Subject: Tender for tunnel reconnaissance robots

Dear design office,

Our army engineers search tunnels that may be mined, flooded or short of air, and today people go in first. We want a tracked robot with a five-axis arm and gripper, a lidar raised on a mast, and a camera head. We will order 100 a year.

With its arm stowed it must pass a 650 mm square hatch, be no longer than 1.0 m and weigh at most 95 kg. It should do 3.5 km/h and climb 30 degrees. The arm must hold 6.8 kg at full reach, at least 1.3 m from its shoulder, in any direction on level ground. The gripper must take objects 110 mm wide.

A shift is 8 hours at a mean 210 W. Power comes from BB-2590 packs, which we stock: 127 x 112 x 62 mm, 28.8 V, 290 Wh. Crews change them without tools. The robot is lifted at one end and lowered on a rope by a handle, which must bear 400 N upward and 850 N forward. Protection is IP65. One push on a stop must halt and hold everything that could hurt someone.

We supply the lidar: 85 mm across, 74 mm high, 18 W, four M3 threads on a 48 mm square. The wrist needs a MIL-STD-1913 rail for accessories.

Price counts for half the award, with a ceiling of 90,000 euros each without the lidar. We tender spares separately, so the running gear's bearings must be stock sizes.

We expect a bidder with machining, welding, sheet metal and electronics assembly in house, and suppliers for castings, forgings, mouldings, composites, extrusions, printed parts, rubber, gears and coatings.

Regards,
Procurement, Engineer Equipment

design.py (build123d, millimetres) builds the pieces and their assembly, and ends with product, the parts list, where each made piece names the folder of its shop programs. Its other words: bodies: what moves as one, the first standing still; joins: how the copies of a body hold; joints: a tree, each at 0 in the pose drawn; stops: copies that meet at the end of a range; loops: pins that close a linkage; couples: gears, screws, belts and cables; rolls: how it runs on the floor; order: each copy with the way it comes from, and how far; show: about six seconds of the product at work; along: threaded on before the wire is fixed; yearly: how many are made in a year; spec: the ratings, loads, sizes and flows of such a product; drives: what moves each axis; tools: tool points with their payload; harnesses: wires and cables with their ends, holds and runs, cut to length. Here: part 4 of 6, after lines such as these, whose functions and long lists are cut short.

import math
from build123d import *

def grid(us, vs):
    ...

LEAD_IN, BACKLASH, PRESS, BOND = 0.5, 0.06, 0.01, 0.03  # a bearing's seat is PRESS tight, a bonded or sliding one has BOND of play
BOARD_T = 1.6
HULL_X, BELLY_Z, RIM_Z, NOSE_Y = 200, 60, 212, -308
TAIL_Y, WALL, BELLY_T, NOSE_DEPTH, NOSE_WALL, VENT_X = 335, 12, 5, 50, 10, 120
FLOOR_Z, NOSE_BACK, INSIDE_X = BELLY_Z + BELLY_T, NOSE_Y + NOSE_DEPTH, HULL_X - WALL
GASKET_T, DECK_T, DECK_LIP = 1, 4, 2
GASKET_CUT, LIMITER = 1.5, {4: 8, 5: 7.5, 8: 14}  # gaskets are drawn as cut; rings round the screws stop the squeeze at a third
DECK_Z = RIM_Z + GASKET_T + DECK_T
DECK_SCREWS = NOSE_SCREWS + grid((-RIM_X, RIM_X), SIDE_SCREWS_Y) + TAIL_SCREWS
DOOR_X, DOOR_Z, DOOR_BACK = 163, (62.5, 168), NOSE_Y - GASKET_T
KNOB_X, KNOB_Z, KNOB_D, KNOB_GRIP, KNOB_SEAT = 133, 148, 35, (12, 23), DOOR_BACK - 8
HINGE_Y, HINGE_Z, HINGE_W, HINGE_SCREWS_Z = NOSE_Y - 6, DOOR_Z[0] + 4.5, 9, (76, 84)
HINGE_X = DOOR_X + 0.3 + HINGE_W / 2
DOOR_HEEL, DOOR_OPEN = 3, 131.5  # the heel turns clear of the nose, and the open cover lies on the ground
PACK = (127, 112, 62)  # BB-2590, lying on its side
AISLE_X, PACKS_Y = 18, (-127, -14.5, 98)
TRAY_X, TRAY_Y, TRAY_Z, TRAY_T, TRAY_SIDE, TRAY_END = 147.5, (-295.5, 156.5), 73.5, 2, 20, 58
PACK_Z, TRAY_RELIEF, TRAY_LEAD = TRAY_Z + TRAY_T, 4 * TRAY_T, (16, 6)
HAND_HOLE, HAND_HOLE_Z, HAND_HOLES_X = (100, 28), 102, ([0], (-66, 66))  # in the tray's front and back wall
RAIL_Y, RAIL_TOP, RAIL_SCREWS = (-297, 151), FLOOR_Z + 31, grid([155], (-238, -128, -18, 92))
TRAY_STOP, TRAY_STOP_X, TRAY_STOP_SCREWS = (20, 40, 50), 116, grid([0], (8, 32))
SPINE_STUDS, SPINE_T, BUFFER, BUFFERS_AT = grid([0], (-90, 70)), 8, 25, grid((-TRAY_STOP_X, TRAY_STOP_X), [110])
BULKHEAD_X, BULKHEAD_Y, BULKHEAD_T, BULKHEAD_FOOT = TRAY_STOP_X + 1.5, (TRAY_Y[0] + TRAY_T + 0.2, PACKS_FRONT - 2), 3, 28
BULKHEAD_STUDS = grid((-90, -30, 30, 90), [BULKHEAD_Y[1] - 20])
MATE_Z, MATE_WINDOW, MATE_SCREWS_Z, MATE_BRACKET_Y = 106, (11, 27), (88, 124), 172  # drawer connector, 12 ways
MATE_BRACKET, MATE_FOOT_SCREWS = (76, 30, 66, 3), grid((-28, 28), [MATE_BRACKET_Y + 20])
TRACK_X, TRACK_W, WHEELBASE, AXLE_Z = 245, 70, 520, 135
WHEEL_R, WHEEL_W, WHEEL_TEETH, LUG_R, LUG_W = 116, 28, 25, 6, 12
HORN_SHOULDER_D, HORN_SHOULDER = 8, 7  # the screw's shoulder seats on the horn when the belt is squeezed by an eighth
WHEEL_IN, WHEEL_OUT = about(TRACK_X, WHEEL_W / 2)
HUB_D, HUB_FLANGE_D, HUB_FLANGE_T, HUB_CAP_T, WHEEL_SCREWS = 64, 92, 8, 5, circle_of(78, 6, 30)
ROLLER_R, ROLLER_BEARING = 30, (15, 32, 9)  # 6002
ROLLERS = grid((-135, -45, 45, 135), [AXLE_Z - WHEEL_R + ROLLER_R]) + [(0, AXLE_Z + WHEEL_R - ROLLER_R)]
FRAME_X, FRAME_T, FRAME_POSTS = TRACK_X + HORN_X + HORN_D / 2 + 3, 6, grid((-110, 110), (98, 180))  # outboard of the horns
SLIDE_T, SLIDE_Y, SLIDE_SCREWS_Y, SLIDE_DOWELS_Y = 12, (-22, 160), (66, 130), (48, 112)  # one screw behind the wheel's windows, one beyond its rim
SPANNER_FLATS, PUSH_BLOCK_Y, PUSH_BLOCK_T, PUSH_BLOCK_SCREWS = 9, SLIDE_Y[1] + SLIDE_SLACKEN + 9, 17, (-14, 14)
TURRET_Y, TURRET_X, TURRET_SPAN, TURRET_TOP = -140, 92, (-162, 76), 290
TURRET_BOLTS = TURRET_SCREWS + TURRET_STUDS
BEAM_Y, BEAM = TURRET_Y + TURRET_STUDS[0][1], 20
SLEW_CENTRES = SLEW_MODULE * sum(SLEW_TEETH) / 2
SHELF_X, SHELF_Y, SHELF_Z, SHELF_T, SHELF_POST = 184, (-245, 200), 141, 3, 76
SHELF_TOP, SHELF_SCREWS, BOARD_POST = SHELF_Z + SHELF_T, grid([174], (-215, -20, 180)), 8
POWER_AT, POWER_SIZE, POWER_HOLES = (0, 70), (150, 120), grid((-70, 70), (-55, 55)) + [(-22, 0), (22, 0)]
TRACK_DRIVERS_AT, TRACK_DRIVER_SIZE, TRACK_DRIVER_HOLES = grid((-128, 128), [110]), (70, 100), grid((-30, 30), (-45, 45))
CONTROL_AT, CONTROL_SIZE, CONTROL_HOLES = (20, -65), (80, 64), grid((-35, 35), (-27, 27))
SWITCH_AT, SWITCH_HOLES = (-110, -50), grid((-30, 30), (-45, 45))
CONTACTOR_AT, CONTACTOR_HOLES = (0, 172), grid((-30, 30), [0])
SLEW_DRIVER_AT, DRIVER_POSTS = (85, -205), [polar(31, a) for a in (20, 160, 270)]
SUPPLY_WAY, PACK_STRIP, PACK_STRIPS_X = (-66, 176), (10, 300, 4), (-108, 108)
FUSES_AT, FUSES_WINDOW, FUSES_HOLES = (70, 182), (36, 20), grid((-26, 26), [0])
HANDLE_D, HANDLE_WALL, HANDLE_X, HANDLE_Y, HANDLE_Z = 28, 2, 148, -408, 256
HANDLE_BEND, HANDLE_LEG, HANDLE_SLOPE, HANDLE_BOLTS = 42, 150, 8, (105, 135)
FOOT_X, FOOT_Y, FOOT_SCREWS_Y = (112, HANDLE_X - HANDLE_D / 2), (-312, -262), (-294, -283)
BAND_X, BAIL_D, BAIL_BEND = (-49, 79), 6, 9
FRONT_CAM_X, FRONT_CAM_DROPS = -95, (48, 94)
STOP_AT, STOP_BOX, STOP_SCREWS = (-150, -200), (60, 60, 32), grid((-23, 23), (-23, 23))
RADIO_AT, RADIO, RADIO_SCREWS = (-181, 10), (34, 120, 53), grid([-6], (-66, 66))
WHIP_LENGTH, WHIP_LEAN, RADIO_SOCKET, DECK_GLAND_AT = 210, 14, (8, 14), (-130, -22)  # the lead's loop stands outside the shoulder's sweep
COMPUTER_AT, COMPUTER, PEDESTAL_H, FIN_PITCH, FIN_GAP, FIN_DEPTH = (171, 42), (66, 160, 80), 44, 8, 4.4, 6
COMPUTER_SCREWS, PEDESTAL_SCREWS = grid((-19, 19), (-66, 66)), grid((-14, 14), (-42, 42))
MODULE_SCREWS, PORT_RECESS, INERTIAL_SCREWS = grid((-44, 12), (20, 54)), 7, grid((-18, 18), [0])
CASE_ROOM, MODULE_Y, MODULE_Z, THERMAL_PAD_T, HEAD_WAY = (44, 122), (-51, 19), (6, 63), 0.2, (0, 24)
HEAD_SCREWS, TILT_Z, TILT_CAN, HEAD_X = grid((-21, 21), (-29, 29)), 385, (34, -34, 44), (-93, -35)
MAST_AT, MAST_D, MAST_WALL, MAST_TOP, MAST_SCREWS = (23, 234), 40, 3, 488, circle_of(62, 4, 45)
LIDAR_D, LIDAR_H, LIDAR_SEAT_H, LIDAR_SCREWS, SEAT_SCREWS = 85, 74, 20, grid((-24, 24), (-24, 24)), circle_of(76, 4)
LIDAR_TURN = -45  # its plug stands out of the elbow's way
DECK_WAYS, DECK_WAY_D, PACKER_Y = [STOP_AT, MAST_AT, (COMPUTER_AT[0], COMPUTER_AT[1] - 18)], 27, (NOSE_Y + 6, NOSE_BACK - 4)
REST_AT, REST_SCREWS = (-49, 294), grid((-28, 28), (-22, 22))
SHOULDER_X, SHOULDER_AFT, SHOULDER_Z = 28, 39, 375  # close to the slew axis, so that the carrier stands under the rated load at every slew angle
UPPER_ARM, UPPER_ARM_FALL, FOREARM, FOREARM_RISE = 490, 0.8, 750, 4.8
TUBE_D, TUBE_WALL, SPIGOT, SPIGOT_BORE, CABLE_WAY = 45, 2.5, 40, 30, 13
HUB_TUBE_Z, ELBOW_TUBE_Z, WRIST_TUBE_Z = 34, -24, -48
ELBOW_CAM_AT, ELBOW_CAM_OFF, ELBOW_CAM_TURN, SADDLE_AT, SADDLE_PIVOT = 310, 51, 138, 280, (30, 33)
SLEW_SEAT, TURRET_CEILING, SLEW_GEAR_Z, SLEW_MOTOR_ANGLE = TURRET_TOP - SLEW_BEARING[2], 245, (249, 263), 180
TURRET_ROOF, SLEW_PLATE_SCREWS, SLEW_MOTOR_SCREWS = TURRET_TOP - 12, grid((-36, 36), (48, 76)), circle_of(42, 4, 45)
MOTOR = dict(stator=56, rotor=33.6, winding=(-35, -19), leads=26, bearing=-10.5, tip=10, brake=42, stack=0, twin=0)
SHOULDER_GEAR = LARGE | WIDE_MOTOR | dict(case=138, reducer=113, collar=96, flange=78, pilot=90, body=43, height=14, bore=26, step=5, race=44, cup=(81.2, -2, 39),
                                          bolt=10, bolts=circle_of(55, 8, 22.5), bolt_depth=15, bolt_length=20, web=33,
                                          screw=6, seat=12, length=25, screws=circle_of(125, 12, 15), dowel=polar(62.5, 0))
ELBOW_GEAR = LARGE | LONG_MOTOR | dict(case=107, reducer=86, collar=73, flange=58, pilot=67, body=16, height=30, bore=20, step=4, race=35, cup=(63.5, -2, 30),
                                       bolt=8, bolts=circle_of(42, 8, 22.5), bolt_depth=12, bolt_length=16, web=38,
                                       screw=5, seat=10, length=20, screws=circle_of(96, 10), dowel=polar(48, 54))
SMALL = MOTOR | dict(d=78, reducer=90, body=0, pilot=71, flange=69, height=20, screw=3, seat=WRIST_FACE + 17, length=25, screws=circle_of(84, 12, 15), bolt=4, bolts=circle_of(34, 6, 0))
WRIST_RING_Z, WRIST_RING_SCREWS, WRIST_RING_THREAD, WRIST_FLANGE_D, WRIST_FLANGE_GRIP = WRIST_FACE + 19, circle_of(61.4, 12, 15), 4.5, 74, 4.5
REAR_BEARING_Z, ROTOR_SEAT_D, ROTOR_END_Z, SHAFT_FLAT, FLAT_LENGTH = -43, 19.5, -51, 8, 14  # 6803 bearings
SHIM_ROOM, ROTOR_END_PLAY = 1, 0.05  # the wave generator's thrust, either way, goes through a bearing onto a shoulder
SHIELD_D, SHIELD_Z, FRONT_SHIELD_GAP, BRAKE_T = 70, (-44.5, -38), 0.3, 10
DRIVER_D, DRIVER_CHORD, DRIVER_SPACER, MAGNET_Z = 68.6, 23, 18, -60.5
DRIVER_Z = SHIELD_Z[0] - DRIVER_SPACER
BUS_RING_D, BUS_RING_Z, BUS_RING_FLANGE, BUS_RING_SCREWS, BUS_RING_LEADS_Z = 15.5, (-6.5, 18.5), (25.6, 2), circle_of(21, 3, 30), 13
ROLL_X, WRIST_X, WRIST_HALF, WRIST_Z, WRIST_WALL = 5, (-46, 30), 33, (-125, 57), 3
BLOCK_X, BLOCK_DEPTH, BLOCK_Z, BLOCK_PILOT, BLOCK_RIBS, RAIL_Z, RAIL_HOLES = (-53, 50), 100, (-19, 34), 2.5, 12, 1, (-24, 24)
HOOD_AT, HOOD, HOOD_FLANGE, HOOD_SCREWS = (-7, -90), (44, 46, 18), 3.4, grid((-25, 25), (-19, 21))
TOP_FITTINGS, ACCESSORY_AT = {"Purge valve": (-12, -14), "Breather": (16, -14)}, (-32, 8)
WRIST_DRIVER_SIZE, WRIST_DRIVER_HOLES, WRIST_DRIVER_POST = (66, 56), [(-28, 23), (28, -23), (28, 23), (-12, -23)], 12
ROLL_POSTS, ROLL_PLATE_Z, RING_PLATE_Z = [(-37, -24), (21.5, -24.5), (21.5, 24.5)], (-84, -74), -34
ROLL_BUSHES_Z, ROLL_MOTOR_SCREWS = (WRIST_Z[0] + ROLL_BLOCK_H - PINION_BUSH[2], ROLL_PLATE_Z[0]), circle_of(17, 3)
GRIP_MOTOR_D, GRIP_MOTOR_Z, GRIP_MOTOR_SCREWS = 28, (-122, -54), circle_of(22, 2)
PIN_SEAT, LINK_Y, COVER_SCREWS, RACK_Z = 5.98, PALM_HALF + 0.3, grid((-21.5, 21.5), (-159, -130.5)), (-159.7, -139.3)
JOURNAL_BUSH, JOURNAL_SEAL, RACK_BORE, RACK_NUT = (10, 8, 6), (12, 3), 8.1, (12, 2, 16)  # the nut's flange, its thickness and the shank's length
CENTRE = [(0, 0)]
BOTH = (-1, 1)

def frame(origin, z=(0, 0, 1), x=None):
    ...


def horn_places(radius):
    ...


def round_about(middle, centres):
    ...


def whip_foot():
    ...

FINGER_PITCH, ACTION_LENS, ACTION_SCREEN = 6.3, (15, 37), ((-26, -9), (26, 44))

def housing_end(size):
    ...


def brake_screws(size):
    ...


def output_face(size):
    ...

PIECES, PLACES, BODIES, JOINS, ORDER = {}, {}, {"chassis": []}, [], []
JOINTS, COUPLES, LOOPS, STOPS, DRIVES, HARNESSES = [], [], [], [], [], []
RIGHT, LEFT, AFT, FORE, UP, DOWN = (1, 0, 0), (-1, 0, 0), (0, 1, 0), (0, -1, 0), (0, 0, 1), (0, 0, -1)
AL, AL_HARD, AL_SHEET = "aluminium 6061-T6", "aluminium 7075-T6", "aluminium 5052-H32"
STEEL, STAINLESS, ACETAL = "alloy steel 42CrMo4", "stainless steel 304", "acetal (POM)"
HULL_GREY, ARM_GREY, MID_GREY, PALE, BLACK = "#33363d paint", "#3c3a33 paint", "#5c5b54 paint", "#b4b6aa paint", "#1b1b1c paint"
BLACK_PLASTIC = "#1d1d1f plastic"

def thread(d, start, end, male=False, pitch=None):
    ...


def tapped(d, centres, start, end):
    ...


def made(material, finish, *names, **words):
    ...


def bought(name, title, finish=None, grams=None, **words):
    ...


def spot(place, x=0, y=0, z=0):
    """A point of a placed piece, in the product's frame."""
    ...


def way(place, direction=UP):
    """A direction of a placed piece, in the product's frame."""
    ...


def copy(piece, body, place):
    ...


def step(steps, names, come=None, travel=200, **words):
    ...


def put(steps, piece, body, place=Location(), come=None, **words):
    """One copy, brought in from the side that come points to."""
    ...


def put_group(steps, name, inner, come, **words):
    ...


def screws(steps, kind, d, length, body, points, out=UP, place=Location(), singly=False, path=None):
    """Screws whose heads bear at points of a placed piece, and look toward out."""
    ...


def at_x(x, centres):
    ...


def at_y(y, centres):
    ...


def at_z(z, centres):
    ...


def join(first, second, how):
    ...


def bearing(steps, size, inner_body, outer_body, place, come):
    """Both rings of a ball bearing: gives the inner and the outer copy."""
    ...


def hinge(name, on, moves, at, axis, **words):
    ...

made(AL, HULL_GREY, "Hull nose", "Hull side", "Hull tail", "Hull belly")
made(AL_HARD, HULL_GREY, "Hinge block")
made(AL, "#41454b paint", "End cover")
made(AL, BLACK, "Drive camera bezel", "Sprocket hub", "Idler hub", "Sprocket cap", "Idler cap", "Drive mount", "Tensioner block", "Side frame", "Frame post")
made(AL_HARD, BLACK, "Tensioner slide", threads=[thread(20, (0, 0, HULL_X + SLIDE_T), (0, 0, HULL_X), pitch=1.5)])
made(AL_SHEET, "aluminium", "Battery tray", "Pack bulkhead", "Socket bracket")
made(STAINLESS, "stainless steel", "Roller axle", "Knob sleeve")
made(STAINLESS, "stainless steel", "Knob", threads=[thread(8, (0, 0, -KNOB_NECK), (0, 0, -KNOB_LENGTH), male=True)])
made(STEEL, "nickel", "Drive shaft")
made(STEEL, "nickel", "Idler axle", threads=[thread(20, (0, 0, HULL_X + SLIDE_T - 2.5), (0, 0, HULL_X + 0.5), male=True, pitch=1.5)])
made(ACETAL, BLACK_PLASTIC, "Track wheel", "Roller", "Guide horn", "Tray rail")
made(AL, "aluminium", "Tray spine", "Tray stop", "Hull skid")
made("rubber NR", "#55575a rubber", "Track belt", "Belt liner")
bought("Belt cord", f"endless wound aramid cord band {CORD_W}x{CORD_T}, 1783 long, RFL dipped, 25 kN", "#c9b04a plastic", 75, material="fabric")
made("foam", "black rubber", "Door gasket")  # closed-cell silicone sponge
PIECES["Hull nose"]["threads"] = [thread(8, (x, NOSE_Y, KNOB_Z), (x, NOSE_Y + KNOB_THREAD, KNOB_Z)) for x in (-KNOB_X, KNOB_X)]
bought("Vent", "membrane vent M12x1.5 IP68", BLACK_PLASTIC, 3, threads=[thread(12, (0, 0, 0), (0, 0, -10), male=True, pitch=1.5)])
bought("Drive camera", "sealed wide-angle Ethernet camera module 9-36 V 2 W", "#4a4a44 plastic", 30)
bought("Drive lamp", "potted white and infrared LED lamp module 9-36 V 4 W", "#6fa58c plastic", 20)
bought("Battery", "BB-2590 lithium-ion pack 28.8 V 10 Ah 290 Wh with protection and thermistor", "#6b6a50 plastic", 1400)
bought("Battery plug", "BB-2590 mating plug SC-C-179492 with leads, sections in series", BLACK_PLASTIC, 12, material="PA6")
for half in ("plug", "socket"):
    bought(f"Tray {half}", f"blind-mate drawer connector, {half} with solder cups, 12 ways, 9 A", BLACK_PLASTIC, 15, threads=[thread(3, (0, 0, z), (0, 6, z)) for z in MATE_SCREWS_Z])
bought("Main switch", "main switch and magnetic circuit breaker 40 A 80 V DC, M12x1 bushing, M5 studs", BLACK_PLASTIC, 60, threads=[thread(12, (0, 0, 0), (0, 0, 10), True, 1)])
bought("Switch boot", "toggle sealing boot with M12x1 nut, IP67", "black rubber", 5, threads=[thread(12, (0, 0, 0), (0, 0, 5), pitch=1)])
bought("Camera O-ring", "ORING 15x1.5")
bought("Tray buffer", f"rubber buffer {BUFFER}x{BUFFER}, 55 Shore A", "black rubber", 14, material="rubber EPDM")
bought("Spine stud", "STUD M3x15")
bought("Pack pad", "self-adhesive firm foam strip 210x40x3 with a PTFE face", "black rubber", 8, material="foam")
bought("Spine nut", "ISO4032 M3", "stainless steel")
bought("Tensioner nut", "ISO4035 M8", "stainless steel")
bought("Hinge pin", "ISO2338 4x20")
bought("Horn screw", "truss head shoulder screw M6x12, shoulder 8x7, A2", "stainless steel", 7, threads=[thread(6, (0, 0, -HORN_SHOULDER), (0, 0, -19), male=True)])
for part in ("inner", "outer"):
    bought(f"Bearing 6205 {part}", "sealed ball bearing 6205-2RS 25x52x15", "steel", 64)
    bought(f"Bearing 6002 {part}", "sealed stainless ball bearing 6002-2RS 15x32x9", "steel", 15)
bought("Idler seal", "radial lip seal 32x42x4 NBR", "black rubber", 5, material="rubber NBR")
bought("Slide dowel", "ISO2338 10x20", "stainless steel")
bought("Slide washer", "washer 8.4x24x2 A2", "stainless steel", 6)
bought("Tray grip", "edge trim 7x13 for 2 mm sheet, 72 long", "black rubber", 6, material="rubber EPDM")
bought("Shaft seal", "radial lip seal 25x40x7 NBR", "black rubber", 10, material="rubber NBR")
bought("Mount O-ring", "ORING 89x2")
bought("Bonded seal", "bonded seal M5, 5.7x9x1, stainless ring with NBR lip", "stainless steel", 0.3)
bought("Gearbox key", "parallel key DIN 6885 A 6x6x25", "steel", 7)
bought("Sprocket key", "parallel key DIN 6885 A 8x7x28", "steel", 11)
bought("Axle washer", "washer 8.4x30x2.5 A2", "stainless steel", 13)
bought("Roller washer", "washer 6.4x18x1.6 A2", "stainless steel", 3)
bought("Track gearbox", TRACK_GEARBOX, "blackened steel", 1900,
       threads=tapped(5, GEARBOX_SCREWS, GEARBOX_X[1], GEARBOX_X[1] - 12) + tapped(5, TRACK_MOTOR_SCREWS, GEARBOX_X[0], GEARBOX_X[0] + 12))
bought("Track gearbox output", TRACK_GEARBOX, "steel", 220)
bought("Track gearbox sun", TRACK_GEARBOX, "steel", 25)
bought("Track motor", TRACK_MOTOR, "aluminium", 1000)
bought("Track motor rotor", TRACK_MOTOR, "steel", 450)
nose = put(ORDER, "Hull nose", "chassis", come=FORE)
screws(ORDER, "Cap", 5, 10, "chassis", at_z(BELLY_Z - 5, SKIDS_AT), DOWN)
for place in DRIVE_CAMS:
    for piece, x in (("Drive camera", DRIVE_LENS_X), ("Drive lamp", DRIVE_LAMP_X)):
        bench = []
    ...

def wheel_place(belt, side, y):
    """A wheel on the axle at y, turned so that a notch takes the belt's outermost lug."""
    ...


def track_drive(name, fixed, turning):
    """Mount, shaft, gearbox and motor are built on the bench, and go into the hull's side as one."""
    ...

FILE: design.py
def track_idler(name, wall, fixed, turning):
    """The slide is pushed forward along two dowels by its screw, which a nut locks, and clamped by two more."""
    out, wheel, bench = way(fixed), f"{name} idler", []
    for y in SLIDE_DOWELS_Y:
        join(put(ORDER, "Slide dowel", "chassis", fixed * Pos(y, 0, HULL_X - 11), out), wall, "press")
    put(ORDER, "Tensioner slide", "chassis", fixed, out)
    step(ORDER, [copy("Slide washer", "chassis", fixed * Pos(y, 0, HULL_X + SLIDE_T)) for y in SLIDE_SCREWS_Y], out)
    screws(ORDER, "Cap", 8, 25, "chassis", at_z(HULL_X + SLIDE_T + 2, grid(SLIDE_SCREWS_Y, [0])), place=fixed)
    put(ORDER, "Tensioner block", "chassis", fixed, out)
    screws(ORDER, "Cap", 6, 25, "chassis", at_z(HULL_X + PUSH_BLOCK_T, grid([PUSH_BLOCK_Y], PUSH_BLOCK_SCREWS)), place=fixed)
    put(ORDER, "Tensioner nut", "chassis", fixed * frame((PUSH_BLOCK_Y + 8, 0, HULL_X + PUSH_BLOCK_T / 2), RIGHT, AFT), AFT, travel=10)
    screws(ORDER, "Set", 8, 45, "chassis", [(SLIDE_Y[1] + 45, 0, HULL_X + PUSH_BLOCK_T / 2)], RIGHT, fixed)
    axle = put(ORDER, "Idler axle", "chassis", fixed, out)
    hub = put(bench, "Idler hub", wheel, turning)
    join(put(bench, "Idler seal", wheel, turning * Pos(0, 0, WHEEL_IN - HUB_FLANGE_T + LEAD_IN), way(fixed, DOWN)), hub, "press")
    for x in (WHEEL_OUT - 30, WHEEL_OUT - 15):
        inner, outer = bearing(bench, 6205, "chassis", wheel, fixed * Pos(0, 0, x), out)
        join(inner, axle, "press")
        join(outer, hub, "press")
    put_group(ORDER, f"{name} idler hub", bench, out)
    put(ORDER, "Axle washer", "chassis", fixed * Pos(0, 0, WHEEL_OUT), out)
    screws(ORDER, "Cap", 8, 16, "chassis", [(0, 0, WHEEL_OUT + 2.5)], place=fixed)
    hinge(wheel, "chassis", wheel, spot(fixed, z=TRACK_X), RIGHT)


def running_gear(name, side):
    out, belt_place = (side, 0, 0), Pos(side * TRACK_X, 0, AXLE_Z) * Rot(90 + 90 * side, 0, 0)
    ends = {"sprocket": WHEELBASE / 2, "idler": -WHEELBASE / 2}
    turning = {kind: wheel_place(belt_place, side, y) for kind, y in ends.items()}
    track_drive(name, frame((0, ends["sprocket"], AXLE_Z), out, AFT), turning["sprocket"])
    track_idler(name, f"Hull side-{BOTH.index(side) + 1}", frame((0, ends["idler"], AXLE_Z), out, AFT), turning["idler"])

    def horns(steps, outer):
        for place in (belt_place * horn for horn in horn_places(WHEEL_R)):
            if (abs(place.position.X) > TRACK_X) == outer:
                put(steps, "Guide horn", "chassis", place, out if outer else way(place, DOWN), travel=30)
                put(steps, "Horn screw", "chassis", place * Pos(0, 0, HORN_SHOULDER), way(place), travel=35)

    # The belt goes on with its inner horns, wheels and rollers slide into it, and the outer horns shut them in.
    bench, wheels = [], {}
    belt = put(bench, "Belt liner", "chassis", belt_place)
    cord = put(bench, "Belt cord", "chassis", belt_place, out)
    tread = put(bench, "Track belt", "chassis", belt_place, in_place="poured")
    for insert in (belt, cord):
        join(tread, insert, "overmould")
    horns(bench, outer=False)
    put_group(ORDER, f"{name} belt", bench, out)
    for kind, place in turning.items():
        wheels[kind] = put(ORDER, "Track wheel", f"{name} {kind}", place, out)
        put(ORDER, f"{kind.title()} cap", f"{name} {kind}", place, out)
        screws(ORDER, "Cap", 6, 40, f"{name} {kind}", at_z(WHEEL_OUT + HUB_CAP_T, WHEEL_SCREWS), place=place)
    screws(ORDER, "Cap", 8, 20, f"{name} sprocket", [(0, 0, WHEEL_OUT + HUB_CAP_T)], place=turning["sprocket"])
    COUPLES.append({"follows": f"{name} idler", "drive": f"{name} track", "between": [wheels["idler"], wheels["sprocket"]], "belt": belt})

    bench = []
    put(bench, "Side frame", "chassis", Pos(side * (FRAME_X + FRAME_T / 2), 0, 0))
    for k, (y, z) in enumerate(ROLLERS, 1):
        place, body, inward = frame((0, y, z), out), f"{name} roller {k}", (-side, 0, 0)
        unit = []
        roller = put(unit, "Roller", body, place)
        first = bearing(unit, 6002, "chassis", body, place * Pos(0, 0, WHEEL_OUT - ROLLER_BEARING[2]), out)
        axle = put(unit, "Roller axle", "chassis", place, out)  # a tube through the roller backs the inner ring
        second = bearing(unit, 6002, "chassis", body, place * Pos(0, 0, WHEEL_IN), inward)  # pressed by both rings at once
        for inner, outer in (first, second):
            join(inner, axle, "press")
            join(outer, roller, "press")
        put(unit, "Roller washer", "chassis", place * Pos(0, 0, WHEEL_IN - 1.8), inward)
        screws(unit, "Button", 6, 12, "chassis", [(0, 0, WHEEL_IN - 1.8)], DOWN, place)
        put_group(bench, body, unit, inward)
        hinge(body, "chassis", body, spot(place, z=TRACK_X), RIGHT)
        COUPLES.append({"follows": body, "drive": f"{name} track", "between": [roller, wheels["sprocket"]], "belt": belt})
    screws(bench, "Button", 8, 20, "chassis", at_x(side * (FRAME_X + FRAME_T), ROLLERS), out)
    screws(ORDER, "Set", 8, 25, "chassis", at_x(side * (HULL_X + 14), FRAME_POSTS), out)
    step(ORDER, [copy("Frame post", "chassis", frame((0, y, z), out)) for y, z in FRAME_POSTS], out)
    put_group(ORDER, f"{name} side frame", bench, out)
    screws(ORDER, "Button", 8, 20, "chassis", at_x(side * (FRAME_X + FRAME_T), FRAME_POSTS), out)
    horns(ORDER, outer=True)


# Battery bay: the tray slides out through the end cover and parts from its blind-mate socket.
for side in BOTH:
    put(ORDER, "Tray rail", "chassis", Pos(0, sum(RAIL_Y) / 2, 0) * Rot(0, 0, 90 - 90 * side), path=[(0, 45, 0), (0, 0, 200)])
    screws(ORDER, "Cap", 4, 35, "chassis", [(side * x, y, RAIL_TOP) for x, y in RAIL_SCREWS])
    place = Pos(side * TRAY_STOP_X, TRAY_Y[1], FLOOR_Z)
    put(ORDER, "Tray stop", "chassis", place, UP)
    screws(ORDER, "Cap", 5, 55, "chassis", at_z(TRAY_STOP[2], TRAY_STOP_SCREWS), place=place)
bench = []
put(bench, "Socket bracket", "chassis")
put(bench, "Tray socket", "chassis", Pos(0, MATE_BRACKET_Y, 0) * Rot(0, 0, 180), FORE)
screws(bench, "Button", 3, 8, "chassis", at_y(MATE_BRACKET_Y + 3, grid([0], MATE_SCREWS_Z)), AFT)
put_group(ORDER, "tray socket", bench, UP)
screws(ORDER, "Cap", 4, 8, "chassis", at_z(FLOOR_Z + 3, MATE_FOOT_SCREWS))
PACK_PLACES = [Pos(side * AISLE_X, y, PACK_Z) * Rot(0, 0, 90 - 90 * side) for y in PACKS_Y for side in BOTH]


def batteries_and_door():
    bench = []
    tray = put(bench, "Battery tray", "tray")
    join(put(bench, "Tray grip", "tray", Pos(0, TRAY_Y[0], HAND_HOLE_Z + HAND_HOLE[1] / 2), path=[(0, 0, -14), (0, -40, 0)]), tray, "glue")
    put(bench, "Tray plug", "tray", Pos(0, TRAY_Y[1], 0), AFT)
    screws(bench, "Button", 3, 8, "tray", at_y(TRAY_Y[1] - TRAY_T, grid([0], MATE_SCREWS_Z)), FORE)
    for point in at_z(TRAY_Z, SPINE_STUDS + BULKHEAD_STUDS):
        join(put(bench, "Spine stud", "tray", Pos(*point), DOWN), tray, "press")
    put(bench, "Tray spine", "tray", come=UP)
    bulkhead = put(bench, "Pack bulkhead", "tray", come=UP)
    join(put(bench, "Pack pad", "tray", come=AFT, travel=10), bulkhead, "glue")
    step(bench, [copy("Spine nut", "tray", Pos(*point)) for point in at_z(PACK_Z + SPINE_T, SPINE_STUDS) + at_z(PACK_Z + BULKHEAD_T, BULKHEAD_STUDS)], UP)
    for point in at_y(TRAY_Y[0], BUFFERS_AT):
        join(put(bench, "Tray buffer", "tray", frame(point, FORE), FORE), tray, "glue")
    for k, place in enumerate(PACK_PLACES, 1):
        plugged = []
        pack = put(plugged, "Battery", "tray", place)
        join(put(plugged, "Battery plug", "tray", place * Pos(0, 28, PACK[2] / 2), way(place, LEFT)), pack, "press")  # its contacts' springs hold it
        put_group(bench, f"pack {k}", plugged, UP)
        join(pack, tray, "rests")
    join(put(ORDER, "Door gasket", "chassis", come=FORE), nose, "glue")  # silicone adhesive
    put_group(ORDER, "tray", bench, FORE, travel=500)
    bench = []
    door = put(bench, "End cover", "door")
    for side in BOTH:
        join(put(bench, "Hinge pin", "door", frame((side * (DOOR_X - 11), HINGE_Y, HINGE_Z), (side, 0, 0)), (side, 0, 0)), door, "press")
        put(bench, "Hinge block", "chassis", Pos(side * HINGE_X, 0, 0), (side, 0, 0))
    knobs = {f"{name} knob": frame((side * KNOB_X, KNOB_SEAT, KNOB_Z), FORE, RIGHT) for name, side in zip(("left", "right"), BOTH)}
    for place in knobs.values():
        join(put(bench, "Knob sleeve", "door", place, FORE), door, "press")
    put_group(ORDER, "door", bench, FORE)
    screws(ORDER, "Cap", 4, 20, "chassis", at_y(NOSE_Y - 12, grid((-HINGE_X, HINGE_X), HINGE_SCREWS_Z)), FORE)
    # Out of the nose's thread, the knobs swing with the cover in their sleeves; their joints end there
    undone = dict.fromkeys(knobs, 360 * 8.4)
    for name, place in knobs.items():
        put(ORDER, "Knob", name, place, FORE)
        JOINTS.append({"name": name, "type": "screw", "on": "chassis", "moves": name, "at": spot(place), "axis": FORE, "pitch": 1.25,
                       "range": [0, undone[name]], "comes_out": True})
    # The ground bears the open cover's lip and knobs, so a load on it has no leverage on the pins; over a ledge it hangs plumb.
    hinge("door", "chassis", "door", (0, HINGE_Y, HINGE_Z), RIGHT, range=[0, DOOR_OPEN], after={**undone, "camera link": 90}, holds_by="hand")
    JOINTS.append({"name": "tray", "type": "slide", "on": "chassis", "moves": "tray", "at": (0, 0, TRAY_Z), "axis": FORE, "range": [0, 460],
                   "after": {**undone, "camera link": 90, "door": DOOR_OPEN}, "comes_out": True})
    STOPS.append({"joint": "door", "at": 0, "between": [door, nose]})
    STOPS.append({"joint": "tray", "at": 0, "between": ["Tray plug-1", "Tray socket-1"]})


made(AL, HULL_GREY, "Hull beam", "Lid", "Stop box")
made(AL, "#77756c paint", "Deck", "Handle foot")
made(AL, "aluminium", "Shelf", "Lidar seat", "Foot packer")
made(AL, BLACK, "Computer pedestal", "Mast foot", "Mast head", "Mast tube", "Handle plug")
made(AL, "#8b8a82 paint", "Computer lid")
made("aluminium 6063-T6", "#8b8a82 paint", "Computer case")
made(STAINLESS, BLACK, "Handle")
made(STAINLESS, MID_GREY, "Tether bail")
made("foam", "black rubber", "Deck gasket", "Lid gasket")  # closed-cell silicone sponge
made("PA12", BLACK_PLASTIC, "Arm rest", "Tube strap", "Handle strap", "Camera hanger", "Camera saddle")
made("FR4", "green", "Power board", "Control board", "Track driver", "Joint driver", "Wrist driver")
PIECES["Stop box"]["threads"] = [thread(22, (0, 0, STOP_BOX[2]), (0, 0, STOP_BOX[2] - 4), pitch=1)]
bought("Shelf post", f"hex spacer M4x{SHELF_POST} male-female, aluminium", "aluminium", 11,
       threads=[thread(4, (0, 0, 0), (0, 0, -BELLY_T), male=True), thread(4, (0, 0, SHELF_POST), (0, 0, SHELF_POST - 10))])
bought("Shelf grommet", "rubber grommet 30x36x3", "black rubber", 4, material="rubber EPDM")
bought("Deck grommet", "rubber grommet 23x27x4", "black rubber", 2, material="rubber EPDM")
bought("Pack strip", "self-adhesive soft foam strip 10x4 with a PTFE face", "black rubber", 3, material="foam")
for d, outside in LIMITER.items():
    bought(f"Limiter ring M{d}", f"shim washer {d}x{outside}x{GASKET_T} A2", "stainless steel")
bought("Gland nut", "gland lock nut M12x1.5", "nickel", 2, threads=[thread(12, (0, 0, 0), (0, 0, 3), pitch=1.5)])
bought("Network switch", "rugged 10-port gigabit Ethernet switch 9-36 V 5 W with a 1 A fused supply pair at each port and one 10BASE-T1S port", BLACK, 140)
bought("Fuse block", "bussed panel fuse block 58 V for six mini blade fuses of 7.5 A, with leads", BLACK_PLASTIC, 45)
bought("Contactor", "sealed DC contactor 50 A 48 V, coil 24-36 V 3 W, M5 studs", BLACK_PLASTIC, 110)
bought("Band clamp", "stepless stainless band clamp 9x0.7", "stainless steel", 5, flexible=True)
bought("Stop switch", "latching stop switch 22 mm IP67, one opening contact 3 A", "blackened steel", 55, threads=[thread(22, (0, 0, 0), (0, 0, -8), True, 1)])
bought("Gland", "GLAND M12", BLACK_PLASTIC)
M12_NUT = [thread(12, (0, 0, 1), (0, 0, 9), pitch=1)]
bought("Straight plug", "M12 cable plug, straight, 8 poles", BLACK_PLASTIC, 18, threads=M12_NUT)
bought("Angled plug", "M12 cable plug, angled, 8 poles", BLACK_PLASTIC, 20, threads=M12_NUT)
bought("Panel socket", "M12 panel socket with leads, 8 poles", "blackened steel", 14,
       threads=[thread(12, (0, 0, 0), (0, 0, -7), True, 1), thread(12, (0, 0, 3), (0, 0, 12), True, 1)])
bought("Lidar socket", "M12 panel socket with leads, 12 poles, screened", "blackened steel", 14, threads=PIECES["Panel socket"]["threads"])
bought("Lidar lead plug", "M12 cable plug, straight, 12 poles, screened", BLACK_PLASTIC, 18, threads=M12_NUT)
bought("Lidar plug", "angled plug of the Ouster sensor cable", BLACK_PLASTIC, 20, threads=M12_NUT)
MESH_RADIO = "mesh radio 2.2 GHz 9-36 V 12 W IP68 with status lamp"
bought("Radio", MESH_RADIO, "#3a3c3c paint", 420, threads=[
    thread(12, (*RADIO_SOCKET, RADIO[2]), (*RADIO_SOCKET, RADIO[2] + 9), True, 1), thread(11, spot(whip_foot()), spot(whip_foot(), z=8), True, 0.9)])
bought("Radio lamp", MESH_RADIO, "#35e06a plastic", 2)
bought("Whip antenna", "whip antenna 2.2 GHz 50 ohm, TNC", BLACK_PLASTIC, 45, threads=[thread(11, (0, 0, 0), (0, 0, 8.5), pitch=0.9)])
bought("Computer module", "embedded computer, Jetson Xavier NX class, 12 V 25 W, with heat spreader", "aluminium", 260,
       threads=[thread(3, (CASE_ROOM[0] / 2 - THERMAL_PAD_T, y, z), (CASE_ROOM[0] / 2 - THERMAL_PAD_T - 8, y, z)) for y, z in MODULE_SCREWS])
bought("Thermal pad", "self-adhesive graphite thermal foil 57x70x0.2", "dark grey plastic", 1)
CAMERA_HEAD = "pan and tilt zoom and thermal camera head with two geared servo motors, 0.3 N m at stall, and slip ring, 9-36 V 12 W, Ethernet"
bought("Head base", CAMERA_HEAD, "#55565a paint", 180)
bought("Head yoke", CAMERA_HEAD, "#6f6e66 paint", 330)
bought("Head camera", CAMERA_HEAD, BLACK, 340)
bought("Inertial unit", "inertial measurement unit 5 V 0.3 W, serial", "#b5412c paint", 20)
LIDAR = "lidar Ouster OS1-64, 22-34 V 18 W"
bought("Lidar base", LIDAR, "aluminium", 180,
       threads=tapped(3, LIDAR_SCREWS, 0, 7) + [thread(12, (0, LIDAR_D / 2 + 3, 11), (0, LIDAR_D / 2 + 12, 11), True, 1)])
bought("Lidar window", LIDAR, "#1a0d1c plastic", 170)
bought("Lidar cap", LIDAR, "aluminium", 100)
ACTION_CAMERA = {"Action camera": ("#45484b plastic", 120), "Action camera lens": ("#0c0c0e plastic", 4), "Action camera screen": ("#8a9088 plastic", 1)}
for name, (look, grams) in ACTION_CAMERA.items():
    bought(name, "action camera with its own cell, GoPro HERO class", look, grams)
bought("Camera link", "action camera swivel arm, 90 degrees", BLACK_PLASTIC, 16)
bought("Thumbscrew", "action camera thumbscrew M5", BLACK_PLASTIC, 9, threads=[thread(5, (0, 0, 0), (0, 0, -21), male=True)])
bought("Dome nut", "DIN1587 M5", "stainless steel")
bought("Clamp lever", "adjustable clamping lever M4x16", "stainless steel", 12, threads=[thread(4, (0, 0, 0), (0, 0, -16), male=True)])
bought("Insert", "INSERT M4x6")


def spacers(steps, d, length, body, points, out=UP, place=Location(), stud=6):
    """Male-female hex spacers that stand on points of a placed piece."""
    piece = f"Spacer M{d}x{length}" + (" long stud" if stud > 6 else "")
    bought(piece, f"hex spacer M{d}x{length} male-female, stud {stud}", "nickel", round(0.008 * (d + 1.7) ** 2 * length, 1),
           threads=[thread(d, (0, 0, 0), (0, 0, -stud), male=True), thread(d, (0, 0, length), (0, 0, length - 7))])
    return step(steps, [copy(piece, body, place * frame(point, out)) for point in points], way(place, out), 20)


def on_deck(middle, above=0):
    return Pos(*middle, DECK_Z + above)


def limiter_rings(d, points, **words):
    step(ORDER, [copy(f"Limiter ring M{d}", "chassis", Pos(*point)) for point in points], **words)


def tube_clamp(steps, mount, strap, body, place, tube, lever=False):
    """A printed mount with two inserts, drawn onto a tube by its strap."""
    ear, bench = (HANDLE_D if lever else TUBE_D) / 2 + 9, []
    name = put(bench, mount, body, place)
    for x in (-ear, ear):
        join(put(bench, "Insert", body, place * frame((x, 0, 0.5), DOWN), way(place, DOWN), travel=10), name, "press")  # heat-set
    put_group(steps, mount.lower(), bench, way(place), travel=30)
    join(put(steps, strap, body, place, way(place, DOWN), travel=25), tube, "clamp")
    screws(steps, "Cap", 4, 16, body, at_z(-8, grid([-ear] if lever else [-ear, ear], [0])), DOWN, place)
    if lever:
        put(steps, "Clamp lever", body, place * frame((ear, 0, -8), DOWN, RIGHT), way(place, DOWN), travel=45)
    join(name, tube, "clamp")
    return name


def finger_joint(steps, pieces, on, body, place, screw_path=None):
    """A piece with two fingers about the x of its place, with thumbscrew and nut."""
    name, *glasses = step(steps, [copy(piece, body, place) for piece in pieces], way(place), travel=30)
    for glass in glasses:
        join(glass, name, "glue")
    way_in = {"path": screw_path} if screw_path else {"come": way(place, LEFT), "travel": 25}
    put(steps, "Thumbscrew", on, place * frame((-FINGER_PITCH - 1.5, 0, 0), LEFT), **way_in)
    put(steps, "Dome nut", on, place * frame((FINGER_PITCH + 1.5, 0, 0), RIGHT), way(place, RIGHT), travel=10)
    return name


# The shelf with the boards, then the beam that carries the turret.
BOARD_Z = SHELF_TOP + BOARD_POST
POWER, CONTROL, SWITCH, CONTACTOR = Pos(*POWER_AT, BOARD_Z), Pos(*CONTROL_AT, BOARD_Z), Pos(*SWITCH_AT, SHELF_TOP), Pos(*CONTACTOR_AT, SHELF_TOP)
TRACK_DRIVERS, SLEW_DRIVER = [Pos(*at, BOARD_Z) for at in TRACK_DRIVERS_AT], Pos(*SLEW_DRIVER_AT, BOARD_Z) * Rot(0, 0, 90)
SHELF_FEET = [(side * x, y) for side in BOTH for x, y in SHELF_SCREWS]
step(ORDER, [copy("Shelf post", "chassis", Pos(x, y, FLOOR_Z)) for x, y in SHELF_FEET], UP)
bench = []
shelf = put(bench, "Shelf", "chassis")
for x in PACK_STRIPS_X:
    join(put(bench, "Pack strip", "chassis", Pos(x, PACKS_Y[1] - PACK_STRIP[1] / 2, SHELF_Z), DOWN), shelf, "glue")
put_group(ORDER, "shelf", bench, UP)
screws(ORDER, "Cap", 4, 10, "chassis", at_z(SHELF_TOP, SHELF_FEET))
put(ORDER, "Shelf grommet", "chassis", Pos(*SUPPLY_WAY, SHELF_Z), UP)
for piece, place, centres, d in (("Power board", POWER, POWER_HOLES, 3), ("Control board", CONTROL, CONTROL_HOLES, 3), ("Joint driver", SLEW_DRIVER, DRIVER_POSTS, 2.5),
                                 *[("Track driver", place, TRACK_DRIVER_HOLES, 3) for place in TRACK_DRIVERS]):
    spacers(ORDER, d, BOARD_POST, "chassis", at_z(-BOARD_POST, centres), place=place, stud=SHELF_T)  # flush, over the packs
    put(ORDER, piece, "chassis", place, UP)
    screws(ORDER, "Cap", d, 6, "chassis", at_z(BOARD_T, centres), place=place)
put(ORDER, "Network switch", "chassis", SWITCH, UP)
screws(ORDER, "Cap", 3, 6, "chassis", at_z(2, SWITCH_HOLES), place=SWITCH)
put(ORDER, "Contactor", "chassis", CONTACTOR, UP)
screws(ORDER, "Cap", 3, 6, "chassis", at_z(3, CONTACTOR_HOLES), place=CONTACTOR)
FUSES = Pos(*FUSES_AT, SHELF_TOP)
put(ORDER, "Fuse block", "chassis", FUSES, UP)
screws(ORDER, "Cap", 3, 6, "chassis", at_z(3, FUSES_HOLES), place=FUSES)
put(ORDER, "Hull beam", "chassis", come=UP)
for side in BOTH:
    screws(ORDER, "Sealing button", 8, 25, "chassis", [(side * HULL_X, BEAM_Y, RIM_Z - BEAM / 2)], (side, 0, 0))

running_gear("left", -1)
running_gear("right", 1)

# The deck closes the hull; computer, camera head, radio and stop switch stand on it.
# The faces of turret base, stop box, mast, lidar seat, computer and camera head meet metal to metal, on flange sealant that isn't drawn
CASE, HEAD_FOOT, RADIO_FOOT = on_deck(COMPUTER_AT, PEDESTAL_H), on_deck(COMPUTER_AT, PEDESTAL_H + COMPUTER[2] + 4), on_deck(RADIO_AT)
LIDAR_PORT = CASE * frame((0, COMPUTER[1] / 2 - PORT_RECESS, COMPUTER[2] / 2), AFT)
put(ORDER, "Deck gasket", "chassis", come=UP)
limiter_rings(5, at_z(RIM_Z, DECK_SCREWS), come=UP)
limiter_rings(8, at_z(RIM_Z, round_about((0, TURRET_Y), TURRET_BOLTS)), come=UP)
step(ORDER, [copy("Foot packer", "chassis", Pos(side * sum(FOOT_X) / 2, 0, 0)) for side in BOTH], UP)
bench = []
put(bench, "Deck", "chassis")
step(bench, [copy("Deck grommet", "chassis", on_deck(at, -DECK_T)) for at in DECK_WAYS], UP)
put(bench, "Gland", "chassis", on_deck(DECK_GLAND_AT), UP)
put(bench, "Gland nut", "chassis", on_deck(DECK_GLAND_AT, -DECK_T) * Rot(180, 0, 0), DOWN)
put_group(ORDER, "deck", bench, UP)
screws(ORDER, "Button", 5, 16, "chassis", at_z(DECK_Z, DECK_SCREWS))
put(ORDER, "Computer pedestal", "chassis", on_deck(COMPUTER_AT), UP)
screws(ORDER, "Cap", 4, 45, "chassis", at_z(-5, PEDESTAL_SCREWS), place=CASE)
put(ORDER, "Computer case", "chassis", CASE, UP)
put(ORDER, "Lidar socket", "chassis", LIDAR_PORT, AFT)
bench = []
module = put(bench, "Computer module", "chassis", CASE)
join(put(bench, "Thermal pad", "chassis", CASE, RIGHT), module, "glue")
put_group(ORDER, "computer module", bench, None, path=[(-2, 0, 0), (0, 0, 200)])
screws(ORDER, "Sealing button", 3, 10, "chassis", at_x(COMPUTER[0] / 2 - FIN_DEPTH - 1, MODULE_SCREWS), RIGHT, CASE)
put(ORDER, "Computer lid", "chassis", CASE * Pos(0, 0, COMPUTER[2]), UP)
screws(ORDER, "Cap", 4, 90, "chassis", at_z(0, COMPUTER_SCREWS), place=HEAD_FOOT)
step(ORDER, [copy("Radio", "chassis", RADIO_FOOT), copy("Radio lamp", "chassis", RADIO_FOOT * frame((7, -RADIO[1] / 2, 17), FORE))], UP)
screws(ORDER, "Cap", 4, 8, "chassis", at_z(4, RADIO_SCREWS), place=RADIO_FOOT)

head = step(ORDER, [copy("Head base", "chassis", HEAD_FOOT), copy("Head yoke", "head yoke", HEAD_FOOT), copy("Head camera", "head", Pos(*COMPUTER_AT, TILT_Z))], UP)
screws(ORDER, "Cap", 3, 8, "chassis", at_z(5, HEAD_SCREWS), place=HEAD_FOOT)
hinge("camera pan", "chassis", "head yoke", spot(HEAD_FOOT), UP)
hinge("camera tilt", "head yoke", "head", (COMPUTER_AT[0] + TILT_CAN[1], COMPUTER_AT[1], TILT_Z), RIGHT, range=[-45, 90])
DRIVES += [{"joint": "camera pan", "by": head[:2], "rated": 0.2, "peak": 0.3, "speed": 60}, {"joint": "camera tilt", "by": head[1:], "rated": 0.2, "peak": 0.3, "speed": 60}]
put(ORDER, "Whip antenna", "chassis", RADIO_FOOT * whip_foot(), way(whip_foot()))
put(ORDER, "Stop box", "chassis", on_deck(STOP_AT), UP)
screws(ORDER, "Cap", 4, 30, "chassis", at_z(STOP_BOX[2] - 6, STOP_SCREWS), place=on_deck(STOP_AT))
put(ORDER, "Stop switch", "chassis", on_deck(STOP_AT, STOP_BOX[2]), UP)
put(ORDER, "Arm rest", "chassis", on_deck(REST_AT), UP)
screws(ORDER, "Button", 4, 10, "chassis", at_z(6, REST_SCREWS), place=on_deck(REST_AT))
for side in BOTH:
    put(ORDER, "Handle foot", "chassis", Pos(side * sum(FOOT_X) / 2, 0, 0), UP)
    screws(ORDER, "Cap", 5, 50, "chassis", at_z(DECK_Z + 32, grid([side * sum(FOOT_X) / 2], FOOT_SCREWS_Y)))

# Lidar mast
SEAT = Pos(*MAST_AT, MAST_TOP) * Rot(0, 0, LIDAR_TURN)
LIDAR_FOOT, lidar = SEAT * Pos(0, 0, LIDAR_SEAT_H), []
foot = put(ORDER, "Mast foot", "chassis", on_deck(MAST_AT), UP)
screws(ORDER, "Button", 4, 10, "chassis", at_z(5, MAST_SCREWS), place=on_deck(MAST_AT))
tube = put(ORDER, "Mast tube", "chassis", Pos(*MAST_AT), UP)
join(tube, foot, "glue")
join(put(ORDER, "Mast head", "chassis", Pos(*MAST_AT, MAST_TOP) * Rot(180, 0, 0), UP), tube, "glue")
for side in BOTH:
    screws(ORDER, "Button", 4, 8, "chassis", at_x(side * (MAST_D / 2 + 4), grid([0], (DECK_Z + 18, MAST_TOP - 18))), (side, 0, 0), Pos(*MAST_AT))
put(lidar, "Lidar seat", "chassis", SEAT)
put(lidar, "Inertial unit", "chassis", LIDAR_FOOT * Pos(0, 0, -6), DOWN)
screws(lidar, "Cap", 3, 8, "chassis", at_z(-9, INERTIAL_SCREWS), DOWN, LIDAR_FOOT)
step(lidar, [copy(f"Lidar {part}", "chassis", LIDAR_FOOT) for part in ("base", "window", "cap")], UP)
screws(lidar, "Cap", 3, 12, "chassis", at_z(-7, LIDAR_SCREWS), DOWN, LIDAR_FOOT)
put_group(ORDER, "lidar", lidar, UP)
screws(ORDER, "Cap", 4, 12, "chassis", at_z(-5, SEAT_SCREWS), DOWN, SEAT, singly=True)
LIDAR_PLUG, COMPUTER_PLUG, RADIO_PLUG = LIDAR_FOOT * frame((0, LIDAR_D / 2 + 3, 11), AFT, DOWN), LIDAR_PORT * Pos(0, 0, 3), RADIO_FOOT * Pos(*RADIO_SOCKET, RADIO[2])
put(ORDER, "Lidar plug", "chassis", LIDAR_PLUG, way(LIDAR_PLUG))
put(ORDER, "Lidar lead plug", "chassis", COMPUTER_PLUG, AFT)
put(ORDER, "Straight plug", "chassis", RADIO_PLUG, UP)


def handle():
    place = Pos(0, HANDLE_Y, HANDLE_Z) * Rot(-HANDLE_SLOPE, 0, 0)
    bench = []
    tube = put(bench, "Handle", "chassis", place)
    for side in BOTH:
        join(put(bench, "Handle plug", "chassis", place * frame((side * HANDLE_X, 0, 0), AFT, RIGHT), way(place, AFT)), tube, "glue")
    put_group(ORDER, "handle", bench, FORE)
    for side in BOTH:
        screws(ORDER, "Button", 6, 45, "chassis", at_x(side * (HANDLE_X + HANDLE_D / 2), grid(HANDLE_BOLTS, [0])), (side, 0, 0), place)
    bail = put(ORDER, "Tether bail", "chassis", frame((sum(BAND_X) / 2, HANDLE_Y, HANDLE_Z - (HANDLE_D + BAIL_D) / 2), FORE, RIGHT), DOWN)
    for x in BAND_X:
        band = put(ORDER, "Band clamp", "chassis", Pos(x, HANDLE_Y, HANDLE_Z), in_place="opened")
        join(band, tube, "clamp")
        join(band, bail, "clamp")
    hanger = frame((FRONT_CAM_X, HANDLE_Y, HANDLE_Z), DOWN, FORE)
    mount = tube_clamp(ORDER, "Camera hanger", "Handle strap", "chassis", hanger, tube, lever=True)
    link = finger_joint(ORDER, ["Camera link"], "chassis", "camera link", hanger * Pos(0, 0, FRONT_CAM_DROPS[0]), [(0, 32, 0), (0, 0, -300)])
    finger_joint(ORDER, ACTION_CAMERA, "camera link", "camera link", frame(spot(hanger, z=FRONT_CAM_DROPS[1]), DOWN, LEFT))
    hinge("camera link", "chassis", "camera link", spot(hanger, z=FRONT_CAM_DROPS[0]), AFT, range=[0, 90], holds_by=[link, mount])  # swung aside to open the end cover


made(AL, "#4b4b45 paint", "Turret base")
made(AL_HARD, ARM_GREY, "Turntable", "Shoulder riser", "Shoulder housing", "Elbow housing", "Wrist housing", "Shoulder hub", "Joint hub")
made(AL_HARD, "aluminium", "Wrist flange")
made(AL, ARM_GREY, "Shoulder cap", "Large cap", "Small cap")
made(AL, "#262624 paint", "Upper arm tube", "Forearm tube", "Wrist block", "Wrist rail")
made(AL, "aluminium", "Slew motor plate", "End shield", "Front shield", "Shoulder cable tube", "Large cable tube", "Small cable tube", "Roll block", "Roll motor plate", "Slip ring plate")
made(AL, PALE, "Wrist case", "Wrist top")
made(AL, MID_GREY, "Wrist hatch")
made(AL_HARD, "#665f4a paint", "Palm", "Palm cover")
made(AL_HARD, MID_GREY, "Finger")
made(STEEL, MID_GREY, "Inner link", "Outer link")
made("stainless steel 420", "stainless steel", "Link pin")  # hardened: the open links multiply the grip's force
made(STEEL, "blackened steel", "Slew wheel", "Slew pinion", "Roll wheel", "Roll pinion", "Rotor shaft", "Long rotor shaft", "Finger pinion", "Grip rack")
made("phosphor bronze", "bronze", "Rack nut", threads=[thread(6, (0, 0, RACK_Z[0] + RACK_NUT[2]), (0, 0, RACK_Z[0] - RACK_NUT[1]))])
made("rubber NBR", "black rubber", "Palm gasket")  # aramid-fibre NBR jointing
made("rubber NBR", "#c8323c rubber", "Finger pad")
made("PA12", "#34352f plastic", "Elbow camera shell")
made("PA12", "#7c7b6e plastic", "Camera hood")
for part, grams in (("outer", 680), ("inner", 480)):
    bought(f"Slew bearing {part}", "sealed crossed roller bearing 60x135x15 with mounting holes", "steel", grams)
SLEW_MOTOR = "brushless gear motor 52 mm 24 V 70 W, planetary 150:1, 17 N m, with Hall sensors, absolute multi-turn encoder and brake"
bought("Slew motor", SLEW_MOTOR, "blackened steel", 900, threads=tapped(4, SLEW_MOTOR_SCREWS, TURRET_CEILING - 4, TURRET_CEILING - 14))
bought("Slew motor shaft", SLEW_MOTOR, "steel", 25)
bought("Turret nut", "ISO4032 M8", "stainless steel")
bought("Pinion bush", "PTFE-lined wrapped bush 10x12x8", "bronze", 2)
# Each motor drives its wave generator directly. A blow slips the brake before the teeth can jump.
for joint, size, rating, gear, brake, grams in (
    ("Shoulder", SHOULDER_GEAR, "200 W, 1.85 N m at 700 rpm", "size 32, 160:1 (CSG-32-160-2UH class), 281 N m mean load, 484 peak", "6 W, 2", (2050, 900, 250)),
    ("Elbow", ELBOW_GEAR, "120 W, 1.05 N m at 700 rpm", "size 25, 160:1 (CSG-25-160-2UH-LW class), 140 N m mean load, 229 peak", "5 W, 1.2", (640, 330, 130)),
    ("Wrist", SMALL, "60 W, 0.42 N m at 1100 rpm", "size 20, 160:1 (SHD-20-160-2SH class), 34 N m mean load, 64 peak", "5 W, 0.3", (305, 165, 65)),
):
    length, area = size["winding"][1] - size["winding"][0] + size["stack"], (size["stator"] / MOTOR["stator"]) ** 2
    motor = f"frameless brushless motor {size['stator']}x{length} 24 V {rating}, with Hall sensors"
    bought(f"{joint} stator", motor, "copper", round(8 * length * area))
    bought(f"{joint} rotor", motor, "steel", round(2.5 * length * area))
    reducer, top = f"hollow strain wave reducer {gear}, with crossed roller output bearing", output_face(size)
    bolts = tapped(3, WRIST_RING_SCREWS, WRIST_RING_Z, WRIST_RING_Z - WRIST_RING_THREAD) if size is SMALL else tapped(size["bolt"], size["bolts"], top, top - size["bolt_depth"])
    bought(f"{joint} reducer", reducer, "blackened steel", grams[0])
    bought(f"{joint} reducer output", reducer, "steel", grams[1], threads=bolts)
    bought(f"{joint} reducer input", reducer, "steel", grams[2])
    thick, area = BRAKE_T + size["twin"], (size["brake"] / MOTOR["brake"]) ** 2
    for part, weight in (("brake", 7 * thick), ("brake disc", 6 + 2 * size["twin"])):
        bought(f"{joint} {part}", f"spring-applied hollow {'twin-disc ' * bool(size['twin'])}brake {size['brake']}x{thick}, 24 V {brake} N m", "blackened steel", round(weight * area))
for part, grams in (("Bus ring", 14), ("Bus ring rotor", 4)):
    bought(part, "capsule slip ring 15.5 mm, 16 ways of 2 A: three to each of four supply leads, and two twisted pairs for CAN and Ethernet", BLACK_PLASTIC, grams)
made("PC", BLACK_PLASTIC, "Turret quill", "Shoulder quill", "Elbow quill", "Wrist quill")
bought("Quill grommet", "rubber grommet 9x13x1.6", "black rubber", 0.4, material="rubber EPDM")
bought("Quill bush", "rubber bush 9x13x5", "black rubber", 0.4, material="rubber EPDM")
for part in ("inner", "outer"):
    bought(f"Bearing 6803 {part}", "BEARING 6803")
    bought(f"Bearing 6807 {part}", "sealed thin-section ball bearing 6807-2RS 35x47x7", "steel", 14)
bought("Case dowel", "ISO2338 4x16")
bought("Rotor shim", "steel shim ring 22.5x25.8, chosen from 0.5 to 1.4 thick for 0.05 to 0.1 of end play", "steel", 0.9)
bought("Output magnet", "absolute encoder magnet ring 13x21x2.5", "blackened steel", 4)
bought("Shoulder seal", "rotary lip seal 96x102x4 NBR", "black rubber", 6, material="rubber NBR")
bought("Large seal", "rotary lip seal 86x92x4 NBR", "black rubber", 5, material="rubber NBR")
bought("Small seal", "rotary lip seal 90x96x4 NBR", "black rubber", 5, material="rubber NBR")
bought("Large O-ring", "ORING 85x1.5")
bought("Small O-ring", "ORING 72x1.5")
bought("Foot O-ring", "ORING 18x1.5")
bought("Gallery O-ring", "O-ring cord 1.5 NBR, spliced, 217 long", "black rubber", 0.4, material="rubber NBR")
bought("Cable bush", "split cable grommet 13x5.8x5", "black rubber", 1, material="rubber EPDM")
bought("Lead bush", "split cable grommet 8x4.2x2.2", "black rubber", 0.2, material="rubber EPDM")
bought("Elbow camera", "sealed bullet camera 24 mm, 9-36 V 1.5 W, 10BASE-T1S in and out", BLACK_PLASTIC, 35, material=AL)
bought("Gripper camera", "sealed camera with lamp, 9-36 V 2 W, 10BASE-T1S", BLACK_PLASTIC, 18, material=AL)
bought("Purge valve", "leak test and purge valve M6", "stainless steel", 8, threads=[thread(6, (0, 0, 0), (0, 0, -7), male=True)])
bought("Breather", "knurled membrane breather M6", BLACK_PLASTIC, 3, threads=[thread(6, (0, 0, 0), (0, 0, -7), male=True)])
ROLL_MOTOR = "brushless gear motor 22 mm 24 V 40 W, four-stage planetary 231:1, 5.2 N m, 6.5 peak, 6 mm shaft with a flat, with Hall sensors, absolute multi-turn encoder and spring-applied brake"
bought("Roll motor", ROLL_MOTOR, "blackened steel", 170, threads=tapped(2.5, ROLL_MOTOR_SCREWS, ROLL_PLATE_Z[1], ROLL_PLATE_Z[1] + 7))
bought("Roll motor shaft", ROLL_MOTOR, "steel", 6)
GRIP_MOTOR = "brushless gear motor 28 mm 24 V 30 W, planetary 66:1, with thrust bearing, M6x1 lead screw and Hall sensors"
bought("Grip motor", GRIP_MOTOR, "blackened steel", 210, threads=tapped(3, GRIP_MOTOR_SCREWS, GRIP_MOTOR_Z[0], GRIP_MOTOR_Z[0] + 6.5))
bought("Journal bush", "PTFE-lined wrapped bush 8x10x6", "bronze", 1.2)
bought("Journal seal", "sealing ring G 8x12x3 NBR", "black rubber", 0.4, material="rubber NBR")
bought("Roll key", "parallel key DIN 6885 A 3x3x10", "steel", 0.7)
bought("Circlip", "circlip DIN 471 35x1.5", "blackened steel", 4, material="spring steel", flexible=True)
bought("Grip lead screw", GRIP_MOTOR, "steel", 20, threads=[thread(6, (0, 0, GRIP_MOTOR_Z[0] - 2), (0, 0, RACK_Z[0] - 2), male=True)])
for part, grams in (("Slip ring", 8), ("Slip ring rotor", 2)):
    bought(part, "capsule slip ring 12.5 mm, 12 ways of 2 A, two for each phase", BLACK_PLASTIC, grams)
bought("Spacer M2.5x12", f"hex spacer M2.5x{WRIST_DRIVER_POST} female-female", "nickel", 1.3, threads=tapped(2.5, CENTRE, 0, WRIST_DRIVER_POST))

TURRET = Pos(0, TURRET_Y, 0)
SLEW_PLATE = TURRET * Rot(0, 0, SLEW_MOTOR_ANGLE)
SLEW_PINION = SLEW_PLATE * Pos(0, SLEW_CENTRES, 0)
SHOULDER = frame((SHOULDER_X, TURRET_Y + SHOULDER_AFT, SHOULDER_Z), LEFT, DOWN)
SHOULDER_HUB = SHOULDER * Pos(0, 0, SHOULDER_GEAR["body"]) * Rot(0, 0, 180 + UPPER_ARM_FALL)
ELBOW = SHOULDER_HUB * Pos(0, UPPER_ARM, HUB_TUBE_Z - ELBOW_TUBE_Z) * Rot(0, 0, 180)
ELBOW_HUB = ELBOW * Pos(0, 0, ELBOW_GEAR["body"]) * Rot(0, 0, FOREARM_RISE - UPPER_ARM_FALL)
WRIST_PITCH = ELBOW_HUB * Pos(0, FOREARM, HUB_TUBE_Z + WRIST_TUBE_Z) * Rot(180, 0, 0)
WRIST_BLOCK = frame(spot(WRIST_PITCH), RIGHT, DOWN)
WRIST = Pos(ROLL_X, *spot(WRIST_PITCH)[1:])
UPPER_TUBE, FORE_TUBE = (frame(spot(hub, z=HUB_TUBE_Z), way(hub, AFT), RIGHT) for hub in (SHOULDER_HUB, ELBOW_HUB))
ELBOW_CAM = FORE_TUBE * Pos(0, 0, ELBOW_CAM_AT) * Rot(0, 0, ELBOW_CAM_TURN) * Rot(-90, 0, 0)
WRIST_DRIVER = WRIST * Pos(sum(WRIST_X) / 2, 0, WRIST_Z[1] - 8 - WRIST_DRIVER_POST) * Rot(180, 0, 0)
HOOD_PLACE = WRIST * Pos(HOOD_AT[0], -WRIST_HALF, HOOD_AT[1])
ACCESSORY_SOCKETS = frame(spot(WRIST, *ACCESSORY_AT, WRIST_Z[1] + 3), UP, FORE), frame(spot(WRIST_BLOCK, BLOCK_X[0], ACCESSORY_AT[1], -5), UP, FORE)
PITCH_JOINTS = {"Shoulder": (SHOULDER, SHOULDER_GEAR), "Elbow": (ELBOW, ELBOW_GEAR), "Wrist": (WRIST_PITCH, SMALL)}
BUSHES, BUS_RINGS = {}, {}


def housing_mouth(joint, size):
    return joint * Pos(0, 0, housing_end(size)) * Rot(0, 180, 0)


def behind_motor(joint, size):
    return joint * Pos(0, 0, -size["stack"])


def behind_brake(joint, size):
    return joint * Pos(0, 0, -size["stack"] - size["twin"])


def bus_ring(steps, joint, body, rotor_body, place, screw=8):
    stator, rotor = step(steps, [copy("Bus ring", body, place), copy("Bus ring rotor", rotor_body, place)], way(place), 60)
    screws(steps, "Cap", 2.5, screw, body, at_z(BUS_RING_FLANGE[1], BUS_RING_SCREWS), place=place)
    BUS_RINGS[joint] = stator, rotor, place


def fit_quill(steps, joint, body, rubber):
    """It slides over the rotor's leads, and is bonded to the rotor and to its rubber seat with silicone, which lets it align itself."""
    _, rotor, place = BUS_RINGS[joint]
    tube = put(steps, f"{joint} quill", body, place, way(place, DOWN), travel=145)
    for other in (rotor, rubber):
        join(tube, other, "glue")


def cable_bush(steps, name, body, seat, place, mouth):
    """It is closed round the wires and pressed in from inside the joint, whose open end looks toward mouth."""
    bush = put(steps, "Cable bush", body, place, path=[way(place, (0, 0, -8)), [80 * v for v in mouth]])
    BUSHES[name] = {"by": bush, "at": spot(place), "along": way(place), "after": bush}
    join(bush, seat, "press")


def pitch_joint(name, size, place, hub, fixed, moving, ratio, rated, speed, **words):
    """Builds a joint in its housing, on the bench; hub is the place of what it turns. The reducer is bedded in flange sealant, which isn't drawn"""
    bench, on_shaft, joint, spinning, out, back = [], [], name.lower(), f"{name.lower()} rotor", way(place), way(place, DOWN)
    housing = put(bench, f"{name} housing", fixed, place)
    rear, tail, twin = behind_motor(place, size), behind_brake(place, size), size["twin"]
    stator = put(bench, f"{name} stator", fixed, place, out if size is SHOULDER_GEAR else back)
    shaft = put(on_shaft, "Long rotor shaft" if size["stack"] else "Rotor shaft", spinning, place)
    rotor = put(on_shaft, f"{name} rotor", spinning, place, back)
    rings = [bearing(on_shaft, 6803, spinning, fixed, end * Pos(0, 0, z), come) for end, z, come in ((place, size["bearing"], out), (rear, REAR_BEARING_Z, back))]
    shim = place * Pos(0, 0, size["bearing"] + 5 + SHIM_ROOM)
    if size is SHOULDER_GEAR:
        put_group(bench, spinning, on_shaft, out)  # into the warmed housing
        put(bench, "Rotor shim", fixed, shim, out)
        join(put(bench, "Front shield", fixed, place, out), housing, "glue")  # medium retaining compound
        shield, stud = housing, 6
    else:
        put(bench, "Rotor shim", fixed, shim, back)
        put_group(bench, spinning, on_shaft, back)
        shield, stud = put(bench, "End shield", fixed, rear, back), 12
    spacers(bench, 2.5, DRIVER_SPACER + twin, fixed, at_z(SHIELD_Z[0], DRIVER_POSTS), DOWN, rear, stud=stud)
    step(bench, [copy(f"{name} brake", fixed, rear), copy(f"{name} brake disc", spinning, rear)], back)
    screws(bench, "Cap", 2.5, 16 + twin, fixed, at_z(SHIELD_Z[0] - BRAKE_T, brake_screws(size)), DOWN, tail)
    output = hub * Pos(0, 0, -size["body"])
    reducer = [copy(f"{name} reducer", fixed, place), copy(f"{name} reducer output", moving, output), copy(f"{name} reducer input", spinning, place)]
    if "dowel" in size:
        pinned = []
        step(pinned, reducer)
        join(put(pinned, "Case dowel", fixed, place * Pos(*size["dowel"], -8), back, travel=20), reducer[0], "press")
        put_group(bench, f"{joint} reducer", pinned, out)
    else:
        step(bench, reducer, out)
    screws(bench, "Alloy cap", size["screw"], size["length"], fixed, at_z(size["seat"], size["screws"]), place=place)
    flange = reducer[1]
    if size is SMALL:
        flange = put(bench, "Wrist flange", moving, output, out)
        screws(bench, "Alloy cap", 3, 8, moving, at_z(WRIST_RING_Z + WRIST_FLANGE_GRIP, WRIST_RING_SCREWS), place=output)
    tube = put(bench, {"Elbow": "Large", "Wrist": "Small"}.get(name, name) + " cable tube", moving, output, out)
    join(put(bench, "Output magnet", moving, behind_brake(output, size) * Pos(0, 0, MAGNET_Z), back), tube, "glue")
    for piece in ("Joint driver", "Quill grommet"):
        put(bench, piece, fixed, tail * Pos(0, 0, DRIVER_Z) * Rot(0, 180, 0), back)
    spacers(bench, 2.5, DRIVER_SPACER, fixed, at_z(DRIVER_Z - BOARD_T, DRIVER_POSTS), DOWN, tail)
    for pair in ((stator, housing), (rotor, shaft), (reducer[2], shaft), (tube, flange)):
        join(*pair, "glue")
    for pair in ((rings[1][1], shield), (rings[0][0], shaft), (rings[1][0], shaft)):
        join(*pair, "press")
    hinge(joint, fixed, moving, spot(place), **words)
    hinge(spinning, fixed, spinning, spot(place, z=size["winding"][0]), words["axis"])
    COUPLES.append({"follows": spinning, "drive": joint, "ratio": ratio, "between": [reducer[2], reducer[1]], "unit": True})
    DRIVES.append({"joint": joint, "by": [stator, rotor], "rated": rated, "peak": 1.5 * rated, "speed": speed, "brake": True})
    return bench, housing
